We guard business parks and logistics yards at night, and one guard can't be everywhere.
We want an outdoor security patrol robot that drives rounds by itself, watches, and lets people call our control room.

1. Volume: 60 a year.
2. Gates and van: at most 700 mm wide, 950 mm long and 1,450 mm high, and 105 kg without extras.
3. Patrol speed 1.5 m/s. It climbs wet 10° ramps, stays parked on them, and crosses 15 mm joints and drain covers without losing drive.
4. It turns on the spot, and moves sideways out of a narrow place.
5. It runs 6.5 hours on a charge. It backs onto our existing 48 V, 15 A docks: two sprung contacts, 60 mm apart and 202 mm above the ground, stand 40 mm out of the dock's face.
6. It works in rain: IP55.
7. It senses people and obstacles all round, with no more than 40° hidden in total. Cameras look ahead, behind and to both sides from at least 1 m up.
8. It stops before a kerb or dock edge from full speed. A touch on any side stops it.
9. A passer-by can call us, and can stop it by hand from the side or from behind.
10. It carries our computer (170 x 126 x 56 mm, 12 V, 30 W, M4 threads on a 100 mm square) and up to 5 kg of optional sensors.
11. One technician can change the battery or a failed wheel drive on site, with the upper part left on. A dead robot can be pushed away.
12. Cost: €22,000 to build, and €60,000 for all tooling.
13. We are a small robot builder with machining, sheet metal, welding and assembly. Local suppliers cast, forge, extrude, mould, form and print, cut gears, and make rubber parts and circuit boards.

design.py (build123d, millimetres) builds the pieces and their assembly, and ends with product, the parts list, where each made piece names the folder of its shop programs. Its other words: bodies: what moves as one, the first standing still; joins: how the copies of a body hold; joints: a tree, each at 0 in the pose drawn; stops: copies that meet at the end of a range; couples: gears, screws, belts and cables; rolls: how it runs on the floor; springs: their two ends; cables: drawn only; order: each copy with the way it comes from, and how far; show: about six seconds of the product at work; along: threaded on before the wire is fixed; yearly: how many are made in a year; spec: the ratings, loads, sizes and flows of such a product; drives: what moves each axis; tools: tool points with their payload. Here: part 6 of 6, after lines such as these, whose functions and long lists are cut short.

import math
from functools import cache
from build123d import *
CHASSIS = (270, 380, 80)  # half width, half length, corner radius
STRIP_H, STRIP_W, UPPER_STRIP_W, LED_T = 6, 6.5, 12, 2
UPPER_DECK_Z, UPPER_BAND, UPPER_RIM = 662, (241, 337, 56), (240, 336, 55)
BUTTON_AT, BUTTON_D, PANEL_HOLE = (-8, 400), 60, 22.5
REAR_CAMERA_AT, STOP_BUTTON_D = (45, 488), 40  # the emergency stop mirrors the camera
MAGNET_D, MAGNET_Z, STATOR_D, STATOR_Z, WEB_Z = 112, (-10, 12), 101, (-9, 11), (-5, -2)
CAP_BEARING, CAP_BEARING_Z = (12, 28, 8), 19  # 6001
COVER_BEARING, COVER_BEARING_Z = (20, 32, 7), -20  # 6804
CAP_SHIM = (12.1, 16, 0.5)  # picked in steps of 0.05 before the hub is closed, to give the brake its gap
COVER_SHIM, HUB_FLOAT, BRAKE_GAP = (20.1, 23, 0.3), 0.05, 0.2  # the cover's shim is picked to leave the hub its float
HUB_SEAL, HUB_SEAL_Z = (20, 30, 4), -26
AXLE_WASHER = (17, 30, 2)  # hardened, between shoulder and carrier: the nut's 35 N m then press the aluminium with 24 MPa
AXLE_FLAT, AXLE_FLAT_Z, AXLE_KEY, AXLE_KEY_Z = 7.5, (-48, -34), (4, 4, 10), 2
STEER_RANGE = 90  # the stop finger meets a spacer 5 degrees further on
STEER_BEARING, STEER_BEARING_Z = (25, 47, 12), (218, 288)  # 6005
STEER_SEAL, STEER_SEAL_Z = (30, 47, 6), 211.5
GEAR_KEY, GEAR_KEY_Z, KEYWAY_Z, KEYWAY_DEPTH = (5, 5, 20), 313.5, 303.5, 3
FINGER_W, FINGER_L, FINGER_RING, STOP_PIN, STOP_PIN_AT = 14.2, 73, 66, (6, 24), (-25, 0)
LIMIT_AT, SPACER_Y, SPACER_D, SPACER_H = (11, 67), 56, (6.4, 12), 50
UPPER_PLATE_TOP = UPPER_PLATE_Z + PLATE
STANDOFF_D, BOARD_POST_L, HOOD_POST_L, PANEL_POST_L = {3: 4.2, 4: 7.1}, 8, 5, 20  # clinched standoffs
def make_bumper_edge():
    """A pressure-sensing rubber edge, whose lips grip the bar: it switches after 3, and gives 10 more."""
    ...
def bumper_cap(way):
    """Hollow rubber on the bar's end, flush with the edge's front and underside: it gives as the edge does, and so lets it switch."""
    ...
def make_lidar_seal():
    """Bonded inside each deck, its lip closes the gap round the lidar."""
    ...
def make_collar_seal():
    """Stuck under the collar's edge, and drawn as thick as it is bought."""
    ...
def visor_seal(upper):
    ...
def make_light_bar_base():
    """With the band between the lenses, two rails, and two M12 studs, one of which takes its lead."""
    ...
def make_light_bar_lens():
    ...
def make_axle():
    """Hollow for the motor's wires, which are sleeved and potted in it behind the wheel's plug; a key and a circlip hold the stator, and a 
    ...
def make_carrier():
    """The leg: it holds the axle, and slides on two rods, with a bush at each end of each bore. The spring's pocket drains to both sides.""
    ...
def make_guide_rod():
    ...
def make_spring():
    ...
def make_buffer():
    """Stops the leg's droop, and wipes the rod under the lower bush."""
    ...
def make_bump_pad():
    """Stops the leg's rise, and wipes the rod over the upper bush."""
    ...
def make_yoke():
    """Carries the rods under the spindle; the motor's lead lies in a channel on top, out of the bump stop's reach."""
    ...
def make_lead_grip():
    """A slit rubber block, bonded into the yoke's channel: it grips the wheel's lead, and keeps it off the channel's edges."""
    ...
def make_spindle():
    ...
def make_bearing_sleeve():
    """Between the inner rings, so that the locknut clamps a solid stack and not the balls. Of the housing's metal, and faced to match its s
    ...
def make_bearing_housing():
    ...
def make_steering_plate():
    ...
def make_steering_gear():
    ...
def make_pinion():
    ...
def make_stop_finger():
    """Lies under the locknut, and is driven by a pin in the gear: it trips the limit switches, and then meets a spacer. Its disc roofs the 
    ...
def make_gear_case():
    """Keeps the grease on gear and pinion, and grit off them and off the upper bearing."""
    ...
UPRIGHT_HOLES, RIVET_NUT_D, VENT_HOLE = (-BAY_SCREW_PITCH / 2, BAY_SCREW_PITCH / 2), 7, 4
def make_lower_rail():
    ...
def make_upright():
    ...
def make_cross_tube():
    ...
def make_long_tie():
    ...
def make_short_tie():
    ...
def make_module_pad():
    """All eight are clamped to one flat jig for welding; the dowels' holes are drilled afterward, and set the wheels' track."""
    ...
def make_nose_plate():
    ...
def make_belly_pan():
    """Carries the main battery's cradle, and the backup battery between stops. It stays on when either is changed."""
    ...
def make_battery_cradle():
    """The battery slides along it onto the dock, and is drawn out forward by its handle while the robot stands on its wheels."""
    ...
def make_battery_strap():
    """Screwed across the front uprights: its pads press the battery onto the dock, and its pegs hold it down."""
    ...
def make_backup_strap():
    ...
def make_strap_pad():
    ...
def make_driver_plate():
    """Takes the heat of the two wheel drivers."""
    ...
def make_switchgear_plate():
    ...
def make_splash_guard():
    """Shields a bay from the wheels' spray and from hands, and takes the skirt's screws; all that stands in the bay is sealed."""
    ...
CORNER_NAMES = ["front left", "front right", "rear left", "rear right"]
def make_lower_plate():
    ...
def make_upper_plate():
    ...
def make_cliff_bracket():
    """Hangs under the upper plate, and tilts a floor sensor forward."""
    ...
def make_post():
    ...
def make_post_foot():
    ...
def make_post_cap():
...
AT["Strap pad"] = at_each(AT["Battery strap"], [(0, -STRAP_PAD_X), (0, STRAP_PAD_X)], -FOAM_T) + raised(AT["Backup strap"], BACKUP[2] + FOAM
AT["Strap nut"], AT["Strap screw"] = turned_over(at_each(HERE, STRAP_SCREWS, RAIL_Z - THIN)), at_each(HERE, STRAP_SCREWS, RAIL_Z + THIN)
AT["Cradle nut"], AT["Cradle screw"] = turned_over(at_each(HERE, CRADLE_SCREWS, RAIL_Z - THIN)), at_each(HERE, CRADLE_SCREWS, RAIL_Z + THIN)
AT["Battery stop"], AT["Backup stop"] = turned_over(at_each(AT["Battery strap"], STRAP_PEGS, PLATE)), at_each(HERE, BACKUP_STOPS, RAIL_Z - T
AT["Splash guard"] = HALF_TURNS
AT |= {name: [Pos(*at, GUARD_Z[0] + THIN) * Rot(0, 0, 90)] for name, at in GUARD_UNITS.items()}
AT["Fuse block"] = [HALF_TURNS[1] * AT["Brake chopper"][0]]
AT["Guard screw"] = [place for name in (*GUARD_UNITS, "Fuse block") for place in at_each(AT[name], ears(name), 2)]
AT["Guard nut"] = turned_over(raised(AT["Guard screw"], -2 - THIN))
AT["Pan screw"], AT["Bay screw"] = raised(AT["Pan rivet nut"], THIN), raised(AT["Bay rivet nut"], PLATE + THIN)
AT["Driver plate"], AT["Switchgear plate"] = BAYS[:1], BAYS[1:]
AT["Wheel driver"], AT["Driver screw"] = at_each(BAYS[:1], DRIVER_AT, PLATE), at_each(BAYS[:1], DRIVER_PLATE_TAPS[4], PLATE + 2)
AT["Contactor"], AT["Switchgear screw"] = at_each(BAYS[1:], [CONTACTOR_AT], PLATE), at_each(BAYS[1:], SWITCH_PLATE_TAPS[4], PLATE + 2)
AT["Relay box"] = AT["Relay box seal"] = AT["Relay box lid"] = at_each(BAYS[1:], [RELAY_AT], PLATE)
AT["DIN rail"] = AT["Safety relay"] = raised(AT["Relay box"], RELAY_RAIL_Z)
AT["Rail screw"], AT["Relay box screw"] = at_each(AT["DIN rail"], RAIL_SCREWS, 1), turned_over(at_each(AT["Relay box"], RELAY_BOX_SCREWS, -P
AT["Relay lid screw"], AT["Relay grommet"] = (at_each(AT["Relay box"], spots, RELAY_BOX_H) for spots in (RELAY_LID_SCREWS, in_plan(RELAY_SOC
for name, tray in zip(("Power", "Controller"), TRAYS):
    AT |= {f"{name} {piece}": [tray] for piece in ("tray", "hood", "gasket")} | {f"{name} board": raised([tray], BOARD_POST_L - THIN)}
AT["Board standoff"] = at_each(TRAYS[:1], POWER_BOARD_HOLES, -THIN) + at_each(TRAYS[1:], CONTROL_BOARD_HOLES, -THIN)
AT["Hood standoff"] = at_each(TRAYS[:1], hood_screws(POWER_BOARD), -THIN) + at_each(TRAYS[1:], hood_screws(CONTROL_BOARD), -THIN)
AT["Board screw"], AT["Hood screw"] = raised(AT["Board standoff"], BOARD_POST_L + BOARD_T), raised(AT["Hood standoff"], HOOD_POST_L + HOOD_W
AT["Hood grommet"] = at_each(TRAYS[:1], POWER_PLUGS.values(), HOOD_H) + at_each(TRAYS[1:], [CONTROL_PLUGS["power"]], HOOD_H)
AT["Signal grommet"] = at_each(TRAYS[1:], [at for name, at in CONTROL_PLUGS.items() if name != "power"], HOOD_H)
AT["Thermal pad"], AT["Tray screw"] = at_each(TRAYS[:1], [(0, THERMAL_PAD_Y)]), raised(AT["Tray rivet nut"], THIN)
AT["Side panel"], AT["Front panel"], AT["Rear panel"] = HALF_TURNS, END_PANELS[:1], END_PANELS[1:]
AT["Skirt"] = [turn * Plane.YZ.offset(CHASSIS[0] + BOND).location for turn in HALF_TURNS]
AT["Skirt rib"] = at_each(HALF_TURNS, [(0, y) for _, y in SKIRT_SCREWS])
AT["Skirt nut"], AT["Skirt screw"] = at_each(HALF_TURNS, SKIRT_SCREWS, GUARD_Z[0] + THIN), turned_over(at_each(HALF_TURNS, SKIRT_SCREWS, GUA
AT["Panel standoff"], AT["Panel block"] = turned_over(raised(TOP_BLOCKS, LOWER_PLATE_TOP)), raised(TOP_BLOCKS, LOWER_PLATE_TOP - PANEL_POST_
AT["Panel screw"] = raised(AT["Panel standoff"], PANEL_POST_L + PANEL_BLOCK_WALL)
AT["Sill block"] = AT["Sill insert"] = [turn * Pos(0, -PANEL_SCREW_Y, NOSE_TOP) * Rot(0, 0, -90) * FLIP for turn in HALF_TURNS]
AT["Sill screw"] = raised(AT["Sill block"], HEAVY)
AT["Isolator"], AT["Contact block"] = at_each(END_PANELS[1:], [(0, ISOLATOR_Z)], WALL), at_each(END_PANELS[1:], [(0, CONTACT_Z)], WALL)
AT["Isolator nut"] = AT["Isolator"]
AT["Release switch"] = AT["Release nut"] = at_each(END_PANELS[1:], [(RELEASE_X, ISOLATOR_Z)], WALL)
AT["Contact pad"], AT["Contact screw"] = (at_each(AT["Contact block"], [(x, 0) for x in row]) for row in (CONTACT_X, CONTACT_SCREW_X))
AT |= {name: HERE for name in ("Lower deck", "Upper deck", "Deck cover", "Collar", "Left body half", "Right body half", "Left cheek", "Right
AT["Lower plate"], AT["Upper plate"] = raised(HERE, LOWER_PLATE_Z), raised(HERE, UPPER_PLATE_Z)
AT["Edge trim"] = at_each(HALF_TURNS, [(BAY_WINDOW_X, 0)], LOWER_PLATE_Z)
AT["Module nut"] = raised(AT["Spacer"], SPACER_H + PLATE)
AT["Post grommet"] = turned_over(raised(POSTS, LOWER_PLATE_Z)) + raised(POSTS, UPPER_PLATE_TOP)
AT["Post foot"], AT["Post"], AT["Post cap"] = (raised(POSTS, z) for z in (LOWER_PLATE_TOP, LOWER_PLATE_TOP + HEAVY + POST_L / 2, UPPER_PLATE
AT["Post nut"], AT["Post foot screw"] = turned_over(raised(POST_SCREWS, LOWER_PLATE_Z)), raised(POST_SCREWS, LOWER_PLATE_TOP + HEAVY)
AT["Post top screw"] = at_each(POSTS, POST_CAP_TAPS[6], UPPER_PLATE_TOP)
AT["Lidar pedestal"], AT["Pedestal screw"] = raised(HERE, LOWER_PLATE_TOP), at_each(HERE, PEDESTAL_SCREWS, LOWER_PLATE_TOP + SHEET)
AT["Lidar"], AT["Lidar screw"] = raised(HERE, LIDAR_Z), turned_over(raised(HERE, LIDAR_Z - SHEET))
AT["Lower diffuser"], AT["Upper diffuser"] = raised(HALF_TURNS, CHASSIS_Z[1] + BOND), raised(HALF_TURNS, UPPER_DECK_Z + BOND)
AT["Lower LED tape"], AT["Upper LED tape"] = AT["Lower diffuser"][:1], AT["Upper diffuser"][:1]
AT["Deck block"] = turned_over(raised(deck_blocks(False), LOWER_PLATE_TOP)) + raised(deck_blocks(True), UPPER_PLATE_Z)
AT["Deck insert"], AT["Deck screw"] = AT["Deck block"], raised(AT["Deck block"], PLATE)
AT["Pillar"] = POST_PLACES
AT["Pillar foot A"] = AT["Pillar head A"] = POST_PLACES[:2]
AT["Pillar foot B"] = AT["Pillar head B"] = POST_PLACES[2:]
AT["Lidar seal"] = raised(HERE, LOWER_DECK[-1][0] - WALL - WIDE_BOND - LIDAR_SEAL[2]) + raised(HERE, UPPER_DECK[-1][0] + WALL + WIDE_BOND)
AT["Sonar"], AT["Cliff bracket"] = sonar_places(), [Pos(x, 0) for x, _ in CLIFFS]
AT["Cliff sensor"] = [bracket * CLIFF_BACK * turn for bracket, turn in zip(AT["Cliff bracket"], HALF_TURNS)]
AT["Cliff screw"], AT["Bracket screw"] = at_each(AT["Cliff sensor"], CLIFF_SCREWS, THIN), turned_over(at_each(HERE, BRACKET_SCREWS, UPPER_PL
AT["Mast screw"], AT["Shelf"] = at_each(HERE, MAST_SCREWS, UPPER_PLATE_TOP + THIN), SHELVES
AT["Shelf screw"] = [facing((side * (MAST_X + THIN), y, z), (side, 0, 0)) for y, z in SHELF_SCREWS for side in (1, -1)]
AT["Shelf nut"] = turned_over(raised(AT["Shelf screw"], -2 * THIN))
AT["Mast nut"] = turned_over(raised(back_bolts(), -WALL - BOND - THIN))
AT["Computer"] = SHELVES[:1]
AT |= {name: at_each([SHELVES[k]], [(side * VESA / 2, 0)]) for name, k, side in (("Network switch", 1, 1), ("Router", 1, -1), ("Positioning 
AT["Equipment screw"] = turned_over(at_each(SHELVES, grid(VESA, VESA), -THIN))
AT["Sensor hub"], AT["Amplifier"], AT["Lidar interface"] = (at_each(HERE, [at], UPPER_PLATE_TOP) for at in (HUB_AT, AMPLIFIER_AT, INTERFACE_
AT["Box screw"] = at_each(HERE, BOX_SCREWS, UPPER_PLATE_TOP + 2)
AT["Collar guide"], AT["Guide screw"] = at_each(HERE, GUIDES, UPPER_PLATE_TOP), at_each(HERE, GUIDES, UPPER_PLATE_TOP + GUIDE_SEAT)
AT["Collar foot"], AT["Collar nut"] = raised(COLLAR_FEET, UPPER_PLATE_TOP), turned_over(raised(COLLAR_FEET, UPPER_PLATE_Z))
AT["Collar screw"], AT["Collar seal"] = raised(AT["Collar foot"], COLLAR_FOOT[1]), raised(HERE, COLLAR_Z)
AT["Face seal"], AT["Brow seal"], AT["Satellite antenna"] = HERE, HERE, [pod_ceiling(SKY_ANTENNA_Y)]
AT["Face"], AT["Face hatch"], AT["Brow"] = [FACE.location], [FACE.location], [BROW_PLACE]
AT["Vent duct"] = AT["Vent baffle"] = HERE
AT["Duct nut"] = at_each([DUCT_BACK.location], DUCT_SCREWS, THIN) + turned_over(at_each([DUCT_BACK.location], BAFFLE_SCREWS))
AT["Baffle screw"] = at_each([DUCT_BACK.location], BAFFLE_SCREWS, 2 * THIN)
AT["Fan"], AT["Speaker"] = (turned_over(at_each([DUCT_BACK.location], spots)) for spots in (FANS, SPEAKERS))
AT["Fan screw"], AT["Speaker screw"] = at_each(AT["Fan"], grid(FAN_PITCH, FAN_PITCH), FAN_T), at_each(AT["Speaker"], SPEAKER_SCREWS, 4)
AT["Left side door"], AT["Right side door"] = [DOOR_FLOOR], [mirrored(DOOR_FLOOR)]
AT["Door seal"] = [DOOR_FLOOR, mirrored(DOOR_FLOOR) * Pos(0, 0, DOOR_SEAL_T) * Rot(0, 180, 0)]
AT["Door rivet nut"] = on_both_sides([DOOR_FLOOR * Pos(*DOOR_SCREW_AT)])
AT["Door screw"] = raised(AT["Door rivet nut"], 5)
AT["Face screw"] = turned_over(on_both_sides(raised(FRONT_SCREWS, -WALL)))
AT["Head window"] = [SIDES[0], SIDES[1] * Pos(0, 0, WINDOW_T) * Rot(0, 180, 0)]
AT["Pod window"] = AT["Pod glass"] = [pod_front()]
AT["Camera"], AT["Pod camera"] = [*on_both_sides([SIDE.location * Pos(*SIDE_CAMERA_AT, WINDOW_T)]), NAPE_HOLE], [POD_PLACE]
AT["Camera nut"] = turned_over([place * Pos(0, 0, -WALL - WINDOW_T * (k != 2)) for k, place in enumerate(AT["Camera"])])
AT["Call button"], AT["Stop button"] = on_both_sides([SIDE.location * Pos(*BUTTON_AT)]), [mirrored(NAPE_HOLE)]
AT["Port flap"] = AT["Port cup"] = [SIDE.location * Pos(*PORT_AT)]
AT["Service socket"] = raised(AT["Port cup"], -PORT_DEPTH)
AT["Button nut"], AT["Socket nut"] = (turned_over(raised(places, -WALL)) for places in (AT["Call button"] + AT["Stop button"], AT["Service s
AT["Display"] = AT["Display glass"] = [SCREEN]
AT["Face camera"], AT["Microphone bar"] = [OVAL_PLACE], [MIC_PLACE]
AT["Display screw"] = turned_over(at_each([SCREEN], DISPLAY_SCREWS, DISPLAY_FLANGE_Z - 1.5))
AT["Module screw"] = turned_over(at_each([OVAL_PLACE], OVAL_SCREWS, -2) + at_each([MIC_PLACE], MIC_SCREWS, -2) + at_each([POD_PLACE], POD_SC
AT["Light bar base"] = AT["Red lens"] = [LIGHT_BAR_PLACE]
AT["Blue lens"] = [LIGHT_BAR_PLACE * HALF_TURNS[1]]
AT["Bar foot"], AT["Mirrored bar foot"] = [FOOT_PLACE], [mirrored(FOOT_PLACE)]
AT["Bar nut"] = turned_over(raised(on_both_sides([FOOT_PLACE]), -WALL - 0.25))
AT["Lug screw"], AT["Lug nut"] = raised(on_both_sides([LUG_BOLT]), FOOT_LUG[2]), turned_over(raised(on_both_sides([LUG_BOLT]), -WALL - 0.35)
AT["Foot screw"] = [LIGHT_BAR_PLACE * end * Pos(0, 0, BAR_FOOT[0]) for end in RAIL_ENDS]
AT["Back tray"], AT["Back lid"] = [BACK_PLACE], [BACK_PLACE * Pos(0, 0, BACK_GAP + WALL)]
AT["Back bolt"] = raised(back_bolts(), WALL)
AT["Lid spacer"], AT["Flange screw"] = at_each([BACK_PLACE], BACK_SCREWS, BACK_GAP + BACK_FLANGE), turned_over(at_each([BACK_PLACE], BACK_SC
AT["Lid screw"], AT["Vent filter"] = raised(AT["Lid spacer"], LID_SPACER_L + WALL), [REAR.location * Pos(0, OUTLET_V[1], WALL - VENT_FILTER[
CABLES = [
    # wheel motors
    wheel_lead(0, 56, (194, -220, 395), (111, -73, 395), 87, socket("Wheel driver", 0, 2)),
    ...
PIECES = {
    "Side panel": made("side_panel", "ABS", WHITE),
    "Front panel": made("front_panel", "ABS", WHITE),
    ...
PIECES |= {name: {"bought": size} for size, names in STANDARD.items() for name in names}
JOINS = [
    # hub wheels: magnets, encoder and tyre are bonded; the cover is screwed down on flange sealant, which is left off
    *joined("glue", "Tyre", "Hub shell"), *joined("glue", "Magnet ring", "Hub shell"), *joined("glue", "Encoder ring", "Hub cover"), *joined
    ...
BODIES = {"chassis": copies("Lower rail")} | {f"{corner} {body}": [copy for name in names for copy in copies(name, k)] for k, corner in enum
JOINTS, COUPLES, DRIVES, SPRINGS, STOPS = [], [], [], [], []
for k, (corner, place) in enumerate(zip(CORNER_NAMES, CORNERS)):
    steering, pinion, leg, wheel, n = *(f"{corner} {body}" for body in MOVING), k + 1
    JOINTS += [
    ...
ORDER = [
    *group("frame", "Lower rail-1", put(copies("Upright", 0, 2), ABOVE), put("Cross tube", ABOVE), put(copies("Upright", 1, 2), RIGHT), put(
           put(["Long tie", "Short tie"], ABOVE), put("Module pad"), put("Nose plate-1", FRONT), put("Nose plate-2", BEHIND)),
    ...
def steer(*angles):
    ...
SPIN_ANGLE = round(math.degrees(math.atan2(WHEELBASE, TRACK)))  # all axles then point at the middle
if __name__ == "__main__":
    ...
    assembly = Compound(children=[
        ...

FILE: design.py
        *[at * make_axle() for at in AT["Axle"]],  # Axle
        *[at * make_carrier() for at in AT["Carrier"]],  # Carrier
        *[at * make_guide_rod() for at in AT["Guide rod"]],  # Guide rod
        *[at * make_spring() for at in AT["Spring"]],  # Spring
        *[at * make_buffer() for at in AT["Buffer"]],  # Buffer
        *[at * make_bump_pad() for at in AT["Bump pad"]],  # Bump pad
        *[at * make_yoke() for at in AT["Yoke"]],  # Yoke
        *[at * make_lead_grip() for at in AT["Lead grip"]],  # Lead grip
        *[at * make_spindle() for at in AT["Spindle"]],  # Spindle
        *[at * make_bearing_sleeve() for at in AT["Bearing sleeve"]],  # Bearing sleeve
        *[at * make_bearing_housing() for at in AT["Bearing housing"]],  # Bearing housing
        *[at * make_steering_plate() for at in AT["Steering plate"]],  # Steering plate
        *[at * make_steering_gear() for at in AT["Steering gear"]],  # Steering gear
        *[at * make_pinion() for at in AT["Pinion"]],  # Pinion
        *[at * make_stop_finger() for at in AT["Stop finger"]],  # Stop finger
        *[at * make_gear_case() for at in AT["Gear case"]],  # Gear case
        *[at * make_lower_rail() for at in AT["Lower rail"]],  # Lower rail
        *[at * make_upright() for at in AT["Upright"]],  # Upright
        *[at * make_cross_tube() for at in AT["Cross tube"]],  # Cross tube
        *[at * make_long_tie() for at in AT["Long tie"]],  # Long tie
        *[at * make_short_tie() for at in AT["Short tie"]],  # Short tie
        *[at * make_module_pad() for at in AT["Module pad"]],  # Module pad
        *[at * make_nose_plate() for at in AT["Nose plate"]],  # Nose plate
        *[at * make_belly_pan() for at in AT["Belly pan"]],  # Belly pan
        *[at * make_battery_cradle() for at in AT["Battery cradle"]],  # Battery cradle
        *[at * make_battery_strap() for at in AT["Battery strap"]],  # Battery strap
        *[at * make_backup_strap() for at in AT["Backup strap"]],  # Backup strap
        *[at * make_strap_pad() for at in AT["Strap pad"]],  # Strap pad
        *[at * make_driver_plate() for at in AT["Driver plate"]],  # Driver plate
        *[at * make_switchgear_plate() for at in AT["Switchgear plate"]],  # Switchgear plate
        *[at * make_splash_guard() for at in AT["Splash guard"]],  # Splash guard
        *[at * make_power_tray() for at in AT["Power tray"]],  # Power tray
        *[at * make_controller_tray() for at in AT["Controller tray"]],  # Controller tray
        *[at * make_lower_plate() for at in AT["Lower plate"]],  # Lower plate
        *[at * make_upper_plate() for at in AT["Upper plate"]],  # Upper plate
        *[at * make_post() for at in AT["Post"]],  # Post
        *[at * make_post_foot() for at in AT["Post foot"]],  # Post foot
        *[at * make_post_cap() for at in AT["Post cap"]],  # Post cap
        *[at * make_lidar_pedestal() for at in AT["Lidar pedestal"]],  # Lidar pedestal
        *[at * make_lidar_seal() for at in AT["Lidar seal"]],  # Lidar seal
        *[at * make_cliff_bracket() for at in AT["Cliff bracket"]],  # Cliff bracket
        *[at * make_left_cheek() for at in AT["Left cheek"]],  # Left cheek
        *[at * make_right_cheek() for at in AT["Right cheek"]],  # Right cheek
        *[at * make_shelf() for at in AT["Shelf"]],  # Shelf
        *[at * make_vent_duct() for at in AT["Vent duct"]],  # Vent duct
        *[at * make_vent_baffle() for at in AT["Vent baffle"]],  # Vent baffle
        *[at * make_vent_filter() for at in AT["Vent filter"]],  # Vent filter
        *[at * make_power_hood() for at in AT["Power hood"]],  # Power hood
        *[at * make_controller_hood() for at in AT["Controller hood"]],  # Controller hood
        *[at * make_power_gasket() for at in AT["Power gasket"]],  # Power gasket
        *[at * make_controller_gasket() for at in AT["Controller gasket"]],  # Controller gasket
        *[at * make_power_board() for at in AT["Power board"]],  # Power board
        *[at * make_controller_board() for at in AT["Controller board"]],  # Controller board
        *[at * make_tyre() for at in AT["Tyre"]],  # Tyre
        *[at * make_stator() for at in AT["Stator"]],  # Stator
        *[at * plain_ring(STATOR_D + 1, MAGNET_D - 0.06, MAGNET_Z[1] - MAGNET_Z[0]) for at in AT["Magnet ring"]],  # Magnet ring
        *[at * make_brake_magnet() for at in AT["Brake magnet"]],  # Brake magnet
        *[at * make_brake_armature() for at in AT["Brake armature"]],  # Brake armature
        *[at * make_encoder_ring() for at in AT["Encoder ring"]],  # Encoder ring
        *[at * make_sensor_board() for at in AT["Sensor board"]],  # Sensor board
        *[at * plain_ring(*CAP_SHIM) for at in AT["Cap shim"]],  # Cap shim
        *[at * plain_ring(*COVER_SHIM) for at in AT["Cover shim"]],  # Cover shim
        *[at * plain_ring(*AXLE_WASHER) for at in AT["Axle washer"]],  # Axle washer

        *[at * shaft_seal(*HUB_SEAL) for at in AT["Hub seal"]],  # Hub seal
        *[at * shaft_seal(*STEER_SEAL) for at in AT["Steering seal"]],  # Steering seal
        *[at * key(AXLE_KEY) for at in AT["Stator key"]],  # Stator key
        *[at * make_stator_clip() for at in AT["Stator clip"]],  # Stator clip
        *[at * plain_ring(3.6, STOP_PIN[0] + 0.04, STOP_PIN[1]) for at in AT["Stop pin"]],  # Stop pin
        *[at * key(GEAR_KEY) for at in AT["Gear key"]],  # Gear key
        *[at * make_bush() for at in AT["Upper bush"]],  # Upper bush
        *[at * make_bush() for at in AT["Lower bush"]],  # Lower bush
        *[at * plain_ring(6.4, 18, 1.6) for at in AT["Rod washer"]],  # Rod washer
        *[at * plain_ring(4.3, 14, 1) for at in AT["Pinion washer"]],  # Pinion washer
        *[at * make_locknut() for at in AT["Locknut"]],  # Locknut
        *[at * make_steering_servo() for at in AT["Steering servo"]],  # Steering servo
        *[at * make_servo_shaft() for at in AT["Servo shaft"]],  # Servo shaft
        *[at * make_limit_switch() for at in AT["Limit switch"]],  # Limit switch
        *[at * plain_ring(*SPACER_D, SPACER_H) for at in AT["Spacer"]],  # Spacer
        *[at * make_lid_spacer() for at in AT["Lid spacer"]],  # Lid spacer
        *[at * screw("flanged", 4, 10) for at in AT["Panel screw"]],  # Panel screw
        *[at * screw("flanged", 5, 12) for at in AT["Back bolt"]],  # Back bolt
        *[at * screw("flanged", 5, 20) for at in AT["Collar screw"]],  # Collar screw
        *[at * sunk_ring(5, RIVET_NUT_D, 12) for at in AT["Pan rivet nut"]],  # Pan rivet nut
        *[at * sunk_ring(5, RIVET_NUT_D, 12) for at in AT["Bay rivet nut"]],  # Bay rivet nut
        *[at * sunk_ring(5, RIVET_NUT_D, 12) for at in AT["Tray rivet nut"]],  # Tray rivet nut
        *[at * sunk_ring(5, RIVET_NUT_D, 12) for at in AT["Strap rivet nut"]],  # Strap rivet nut
        *[at * sunk_ring(5, RIVET_NUT_D, 12) for at in AT["Door rivet nut"]],  # Door rivet nut
        *[at * make_thermal_pad() for at in AT["Thermal pad"]],  # Thermal pad
        *[at * hood_grommet(6) for at in AT["Hood grommet"]],  # Hood grommet
        *[at * hood_grommet(4) for at in AT["Signal grommet"]],  # Signal grommet
        *[at * hood_grommet(4) for at in AT["Relay grommet"]],  # Relay grommet
        *[at * make_lead_bush() for at in AT["Lead bush"]],  # Lead bush
        *[at * make_edge_trim() for at in AT["Edge trim"]],  # Edge trim
        *[at * make_wheel_plug() for at in AT["Wheel plug"]],  # Wheel plug
        *[at * visor_seal(False) for at in AT["Face seal"]],  # Face seal
        *[at * visor_seal(True) for at in AT["Brow seal"]],  # Brow seal
        *[at * make_collar_seal() for at in AT["Collar seal"]],  # Collar seal
        *[at * bumper_cap(1) for at in AT["Bumper cap"]],  # Bumper cap
        *[at * bumper_cap(-1) for at in AT["Mirrored bumper cap"]],  # Mirrored bumper cap
        *[at * make_post_grommet() for at in AT["Post grommet"]],  # Post grommet
        *[at * make_bumper_edge() for at in AT["Bumper edge"]],  # Bumper edge
        *[at * make_battery() for at in AT["Battery"]],  # Battery
        *[at * make_battery_dock() for at in AT["Battery dock"]],  # Battery dock
        *[at * make_backup_battery() for at in AT["Backup battery"]],  # Backup battery
        *[at * unit("Wheel driver") for at in AT["Wheel driver"]],  # Wheel driver
        *[at * unit("Brake chopper") for at in AT["Brake chopper"]],  # Brake chopper
        *[at * unit("Release converter") for at in AT["Release converter"]],  # Release converter
        *[at * make_release_switch() for at in AT["Release switch"]],  # Release switch
        *[at * make_contactor() for at in AT["Contactor"]],  # Contactor
        *[at * unit("Fuse block") for at in AT["Fuse block"]],  # Fuse block
        *[at * make_relay_box() for at in AT["Relay box"]],  # Relay box
        *[at * make_relay_box_seal() for at in AT["Relay box seal"]],  # Relay box seal
        *[at * make_relay_box_lid() for at in AT["Relay box lid"]],  # Relay box lid
        *[at * make_din_rail() for at in AT["DIN rail"]],  # DIN rail
        *[at * make_safety_relay() for at in AT["Safety relay"]],  # Safety relay
        *[at * make_isolator() for at in AT["Isolator"]],  # Isolator
        *[at * make_contact_block() for at in AT["Contact block"]],  # Contact block
        *[at * make_contact_pad() for at in AT["Contact pad"]],  # Contact pad
        *[at * led_tape(CHASSIS, STRIP_W) for at in AT["Lower LED tape"]],  # Lower LED tape
        *[at * led_tape(UPPER_RIM, UPPER_STRIP_W) for at in AT["Upper LED tape"]],  # Upper LED tape
        *[at * make_lidar() for at in AT["Lidar"]],  # Lidar
        *[at * unit("Lidar interface") for at in AT["Lidar interface"]],  # Lidar interface
        *[at * make_sonar() for at in AT["Sonar"]],  # Sonar
        *[at * make_cliff_sensor() for at in AT["Cliff sensor"]],  # Cliff sensor
        *[at * unit("Computer") for at in AT["Computer"]],  # Computer
        *[at * unit("Network switch") for at in AT["Network switch"]],  # Network switch
        *[at * unit("Router") for at in AT["Router"]],  # Router
        *[at * unit("Positioning unit") for at in AT["Positioning unit"]],  # Positioning unit
        *[at * unit("Antenna") for at in AT["Antenna"]],  # Antenna
        *[at * make_sky_antenna() for at in AT["Satellite antenna"]],  # Satellite antenna
        *[at * unit("Sensor hub") for at in AT["Sensor hub"]],  # Sensor hub
        *[at * unit("Amplifier") for at in AT["Amplifier"]],  # Amplifier
        *[at * make_fan() for at in AT["Fan"]],  # Fan
        *[at * make_speaker() for at in AT["Speaker"]],  # Speaker
        *[at * make_camera() for at in AT["Camera"]],  # Camera
        *[at * make_pod_camera() for at in AT["Pod camera"]],  # Pod camera
        *[at * push_button(BUTTON_D) for at in AT["Call button"]],  # Call button
        *[at * push_button(STOP_BUTTON_D) for at in AT["Stop button"]],  # Stop button
        *[at * make_service_socket() for at in AT["Service socket"]],  # Service socket
        *[at * make_display() for at in AT["Display"]],  # Display
        *[at * make_display_glass() for at in AT["Display glass"]],  # Display glass
        *[at * make_face_camera() for at in AT["Face camera"]],  # Face camera
        *[at * make_microphone_bar() for at in AT["Microphone bar"]],  # Microphone bar
        *[at * make_light_bar_base() for at in AT["Light bar base"]],  # Light bar base
        *[at * make_light_bar_lens() for at in AT["Red lens"]],  # Red lens
        *[at * make_light_bar_lens() for at in AT["Blue lens"]],  # Blue lens
        *[at * nut(22, 27, 5) for at in AT["Isolator nut"]],  # Isolator nut
        *[at * nut(22, 27, 5) for at in AT["Release nut"]],  # Release nut
        *[at * nut(22, 27, 5) for at in AT["Camera nut"]],  # Camera nut
        *[at * nut(22, 27, 5) for at in AT["Button nut"]],  # Button nut
        *[at * nut(22, 27, 5) for at in AT["Socket nut"]],  # Socket nut
        *[at * screw("button", 3, 10) for at in AT["Cover screw"]],  # Cover screw
        *[at * screw("sunk", 3, 8) for at in AT["Armature screw"]],  # Armature screw
        *[at * screw("button", 3, 8) for at in AT["Brake screw"]],  # Brake screw
        *[at * screw("set", 6, 16) for at in AT["Axle set screw"]],  # Axle set screw
        *[at * screw("button", 6, 12) for at in AT["Rod end screw"]],  # Rod end screw
        *[at * screw("button", 6, 16) for at in AT["Rod top screw"]],  # Rod top screw
        *[at * screw("cap", 5, 20) for at in AT["Yoke screw"]],  # Yoke screw
        *[at * screw("sunk", 5, 16) for at in AT["Housing screw"]],  # Housing screw
        *[at * screw("button", 4, 16) for at in AT["Servo screw"]],  # Servo screw
        *[at * screw("button", 4, 10) for at in AT["Pinion screw"]],  # Pinion screw
        *[at * screw("button", 4, 8) for at in AT["Case screw"]],  # Case screw
        *[at * screw("cap", 6, 80) for at in AT["Module bolt"]],  # Module bolt
        *[at * screw("button", 6, 12) for at in AT["Bumper bolt"]],  # Bumper bolt
        *[at * screw("button", 5, 6) for at in AT["Strap screw"]],  # Strap screw
        *[at * screw("button", 5, 6) for at in AT["Cradle screw"]],  # Cradle screw
        *[at * screw("button", 4, 8) for at in AT["Dock screw"]],  # Dock screw
        *[at * screw("button", 5, 16) for at in AT["Battery screw"]],  # Battery screw
        *[at * screw("button", 5, 12) for at in AT["Tray screw"]],  # Tray screw
        *[at * screw("cap", 5, 12) for at in AT["Pan screw"]],  # Pan screw
        *[at * screw("button", 5, 16) for at in AT["Bay screw"]],  # Bay screw
        *[at * screw("button", 4, 6) for at in AT["Driver screw"]],  # Driver screw
        *[at * screw("button", 4, 6) for at in AT["Switchgear screw"]],  # Switchgear screw
        *[at * screw("button", 4, 6) for at in AT["Rail screw"]],  # Rail screw
        *[at * screw("button", 4, 10) for at in AT["Relay box screw"]],  # Relay box screw
        *[at * screw("button", 4, 30) for at in AT["Relay lid screw"]],  # Relay lid screw
        *[at * screw("button", 4, 12) for at in AT["Skirt screw"]],  # Skirt screw
        *[at * screw("button", 4, 12) for at in AT["Sill screw"]],  # Sill screw
        *[at * screw("button", 4, 10) for at in AT["Contact screw"]],  # Contact screw
        *[at * screw("button", 3, 6) for at in AT["Board screw"]],  # Board screw
        *[at * screw("button", 5, 14) for at in AT["Post foot screw"]],  # Post foot screw
        *[at * screw("button", 6, 12) for at in AT["Post top screw"]],  # Post top screw
        *[at * screw("button", 4, 8) for at in AT["Pedestal screw"]],  # Pedestal screw
        *[at * screw("button", 6, 12) for at in AT["Lidar screw"]],  # Lidar screw
        *[at * screw("button", 4, 12) for at in AT["Deck screw"]],  # Deck screw
        *[at * screw("button", 4, 8) for at in AT["Cliff screw"]],  # Cliff screw
        *[at * screw("button", 4, 6) for at in AT["Bracket screw"]],  # Bracket screw
        *[at * screw("button", 4, 6) for at in AT["Mast screw"]],  # Mast screw
        *[at * screw("button", 4, 6) for at in AT["Shelf screw"]],  # Shelf screw
        *[at * screw("button", 4, 8) for at in AT["Equipment screw"]],  # Equipment screw
        *[at * screw("button", 4, 6) for at in AT["Box screw"]],  # Box screw
        *[at * screw("button", 4, 6) for at in AT["Guard screw"]],  # Guard screw
        *[at * screw("button", 4, 30) for at in AT["Fan screw"]],  # Fan screw
        *[at * screw("button", 4, 8) for at in AT["Speaker screw"]],  # Speaker screw
        *[at * screw("button", 4, 6) for at in AT["Baffle screw"]],  # Baffle screw
        *[at * screw("button", 4, 10) for at in AT["Guide screw"]],  # Guide screw
        *[at * screw("button", 5, 16) for at in AT["Door screw"]],  # Door screw
        *[at * screw("tapping", 3.5, 13) for at in AT["Face screw"]],  # Face screw
        *[at * screw("tapping", 2.9, 9.5) for at in AT["Display screw"]],  # Display screw
        *[at * screw("tapping", 2.9, 9.5) for at in AT["Module screw"]],  # Module screw
        *[at * screw("button", 4, 6) for at in AT["Hood screw"]],  # Hood screw
        *[at * screw("button", 4, 8) for at in AT["Lid screw"]],  # Lid screw
        *[at * screw("button", 4, 8) for at in AT["Flange screw"]],  # Flange screw
        *[at * screw("button", 4, 40) for at in AT["Foot screw"]],  # Foot screw
        *[at * nut(16, 24, 8) for at in AT["Axle nut"]],  # Axle nut
        *[at * nut(12, 18, 6) for at in AT["Bar nut"]],  # Bar nut
        *[at * screw("cap", 4, 12) for at in AT["Lug screw"]],  # Lug screw
        *[at * nut(4, 7, 3.2) for at in AT["Lug nut"]],  # Lug nut
        *[at * make_dowel() for at in AT["Yoke dowel"]],  # Yoke dowel
        *[at * make_dowel() for at in AT["Module dowel"]],  # Module dowel
        *[at * clinch_nut(5) for at in AT["Strap nut"]],  # Strap nut
        *[at * clinch_nut(5) for at in AT["Mast nut"]],  # Mast nut
        *[at * clinch_nut(4) for at in AT["Shelf nut"]],  # Shelf nut
        *[at * clinch_nut(4) for at in AT["Guard nut"]],  # Guard nut
        *[at * clinch_nut(4) for at in AT["Duct nut"]],  # Duct nut
        *[at * clinch_nut(5) for at in AT["Post nut"]],  # Post nut
        *[at * clinch_nut(5) for at in AT["Cradle nut"]],  # Cradle nut
        *[at * clinch_nut(5) for at in AT["Collar nut"]],  # Collar nut
        *[at * clinch_nut(6) for at in AT["Module nut"]],  # Module nut
        *[at * clinch_nut(4) for at in AT["Skirt nut"]],  # Skirt nut
        *[at * plain_ring(3, STANDOFF_D[3], BOARD_POST_L) for at in AT["Board standoff"]],  # Board standoff
        *[at * plain_ring(4, STANDOFF_D[4], HOOD_POST_L) for at in AT["Hood standoff"]],  # Hood standoff
        *[at * plain_ring(4, STANDOFF_D[4], PANEL_POST_L) for at in AT["Panel standoff"]],  # Panel standoff
        *[at * plain_ring(4, STANDOFF_D[4], PANEL_POST_L) for at in AT["Battery stop"]],  # Battery stop
        *[at * plain_ring(4, STANDOFF_D[4], PANEL_POST_L) for at in AT["Backup stop"]],  # Backup stop
        *[at * sunk_ring(4, 5, 6) for at in AT["Sill insert"]],  # Sill insert
        *[at * sunk_ring(4, 5, 6) for at in AT["Deck insert"]],  # Deck insert
        *[at * inner_ring(CAP_BEARING) for at in AT["Cap bearing inner ring"]],  # Cap bearing inner ring
        *[at * outer_ring(CAP_BEARING) for at in AT["Cap bearing outer ring"]],  # Cap bearing outer ring
        *[at * inner_ring(COVER_BEARING) for at in AT["Cover bearing inner ring"]],  # Cover bearing inner ring
        *[at * outer_ring(COVER_BEARING) for at in AT["Cover bearing outer ring"]],  # Cover bearing outer ring
        *[at * inner_ring(STEER_BEARING) for at in AT["Lower bearing inner ring"]],  # Lower bearing inner ring
        *[at * outer_ring(STEER_BEARING) for at in AT["Lower bearing outer ring"]],  # Lower bearing outer ring
        *[at * inner_ring(STEER_BEARING) for at in AT["Upper bearing inner ring"]],  # Upper bearing inner ring
        *[at * outer_ring(STEER_BEARING) for at in AT["Upper bearing outer ring"]],  # Upper bearing outer ring
    ])

product = {
    "name": "Outdoor security patrol robot",
    "yearly": 60,
    "pieces": PIECES,
    "bodies": BODIES,
    "joins": JOINS,
    "joints": JOINTS,
    "stops": STOPS,
    "couples": COUPLES,
    "drives": DRIVES,
    "springs": SPRINGS,
    "rolls": {"along": [0, -1, 0], "wheels": [[f"{corner} wheel", f"Tyre-{k + 1}"] for k, corner in enumerate(CORNER_NAMES)]},
    "tools": [{"on": "Upper plate-1", "at": [0, 0, UPPER_PLATE_TOP], "payload_kg": 5}],  # optional sensors
    # Rails
    #   48 V, 40 A: battery - dock - isolator - fuse block (4 mm2). The docking contacts feed the battery's switched charge port (15 A).
    #   48 V for the drives, 34 A at most: fuse block - contactor - fuse block; 20 A to each wheel driver (2.5 mm2), 15 A to the power board's "drive in".
    #     The brake chopper, looped from driver 1, holds this bus at 57 V when the robot brakes with the contactor open or the battery full.
    #   48 V always on, 7.5 A: fuse block - the power board's "logic in".
    #   24 V, 4 x 4 A: one converter of the power board for each steering servo, dead when the contactor is open.
    #   13.6 V, 5 A, of which 3.7 are used: power board; computer 30 W, its USB devices 3, positioning unit 2, router 6, controller board and safety relay 4, contactor coil 5.
    #     The backup battery, behind the isolator's second pole and a fuse, takes it over through diodes. A timer cuts it off 5 minutes after the 48 V fails,
    #     when the robot has called for help and shut down: that takes 0.3 of its 9 Ah, and the rest is kept for the brake release.
    #   24 V, 5 A, of which 1.2 are used, not backed: power board; network switch with cameras and lidar 20 W, and the backup battery's charger (a steady 0.5 A up to 13.6 V).
    #   24 V, 2.4 A, to push the robot: backup battery - release switch - release converter - the drivers' release inputs - the four brakes. It works with the isolator off.
    #   12 V, 5 A: power board; light bar, LED tapes, display, amplifier, fans, sonars and floor sensors. 12, 13.6 and 24 V go up the front left post to the sensor hub.
    # Drives and sensors
    #   Wheel motors (12 A peak), with Hall sensors, encoder and 24 V brake: one lead each through axle and spindle; driver 1 has the rear, driver 2 the front pair.
    #   Steering servos: 24 V and CAN from the power board's plugs; each reads its own encoder and its two limit switches.
    #   CAN 1: controller board - wheel drivers, and through the power board to the servos. CAN 2: controller board - battery, sensor hub and computer.
    #   Each bus has its second terminator at its far end, in a driver and in the computer.
    #   Sensor hub: six sonars, two floor sensors, two fans, light bar, upper LED tape. The controller board dims the lower tape, behind a 1.5 A fuse.
    #   Network switch, with power: four cameras, and the lidar interface, which gives the lidar its 12 V; also computer and service socket.
    #   Computer: router, display, face camera, microphones, the call buttons' NO contacts in parallel, positioning unit with its antenna, amplifier with two speakers.
    # Stop: all three red buttons latch, and their pairs of NC contacts lie in series; those on the flanks also call the control room. They, the release switch and both bumper edges
    #   go to the safety relay. By one lead to each wheel driver it takes away torque and brake current; it also drops the contactor, and watches its mirror contact.
    #   After a bump it lets the robot go back the way it came for 2 s at creep speed: an edge runs round three sides, and can't tell which of them was touched.
    #   Lidar and sonars slow the robot to a creep of 0.15 m/s within 600 of anything; from that it stops in 7, within the edge's 10 of overtravel.
    "cables": CABLES,
    "order": ORDER,
    "show": [
        {"light": True, "seconds": 0.3},
        {"move": {"roll": 600}, "seconds": 1.6},
        {"move": steer(SPIN_ANGLE, -SPIN_ANGLE, -SPIN_ANGLE, SPIN_ANGLE), "seconds": 0.7},
        {"move": steer(*[STEER_RANGE] * 4), "seconds": 0.9},
        {"move": steer(*[-STEER_RANGE] * 4), "seconds": 1.1},
        {"move": steer(0, 0, 0, 0), "seconds": 0.6},
        {"move": {"roll": 0}, "seconds": 1.4},
    ],
    "spec": {
        "size": [610, 830, 1300],
        "grams": 96000,
        "volts": 48, "watts": 215, "run_hours": 6.5, "ip": 55,
        "mates": [["Shelf-1", "VESA 100"]],
    },
}
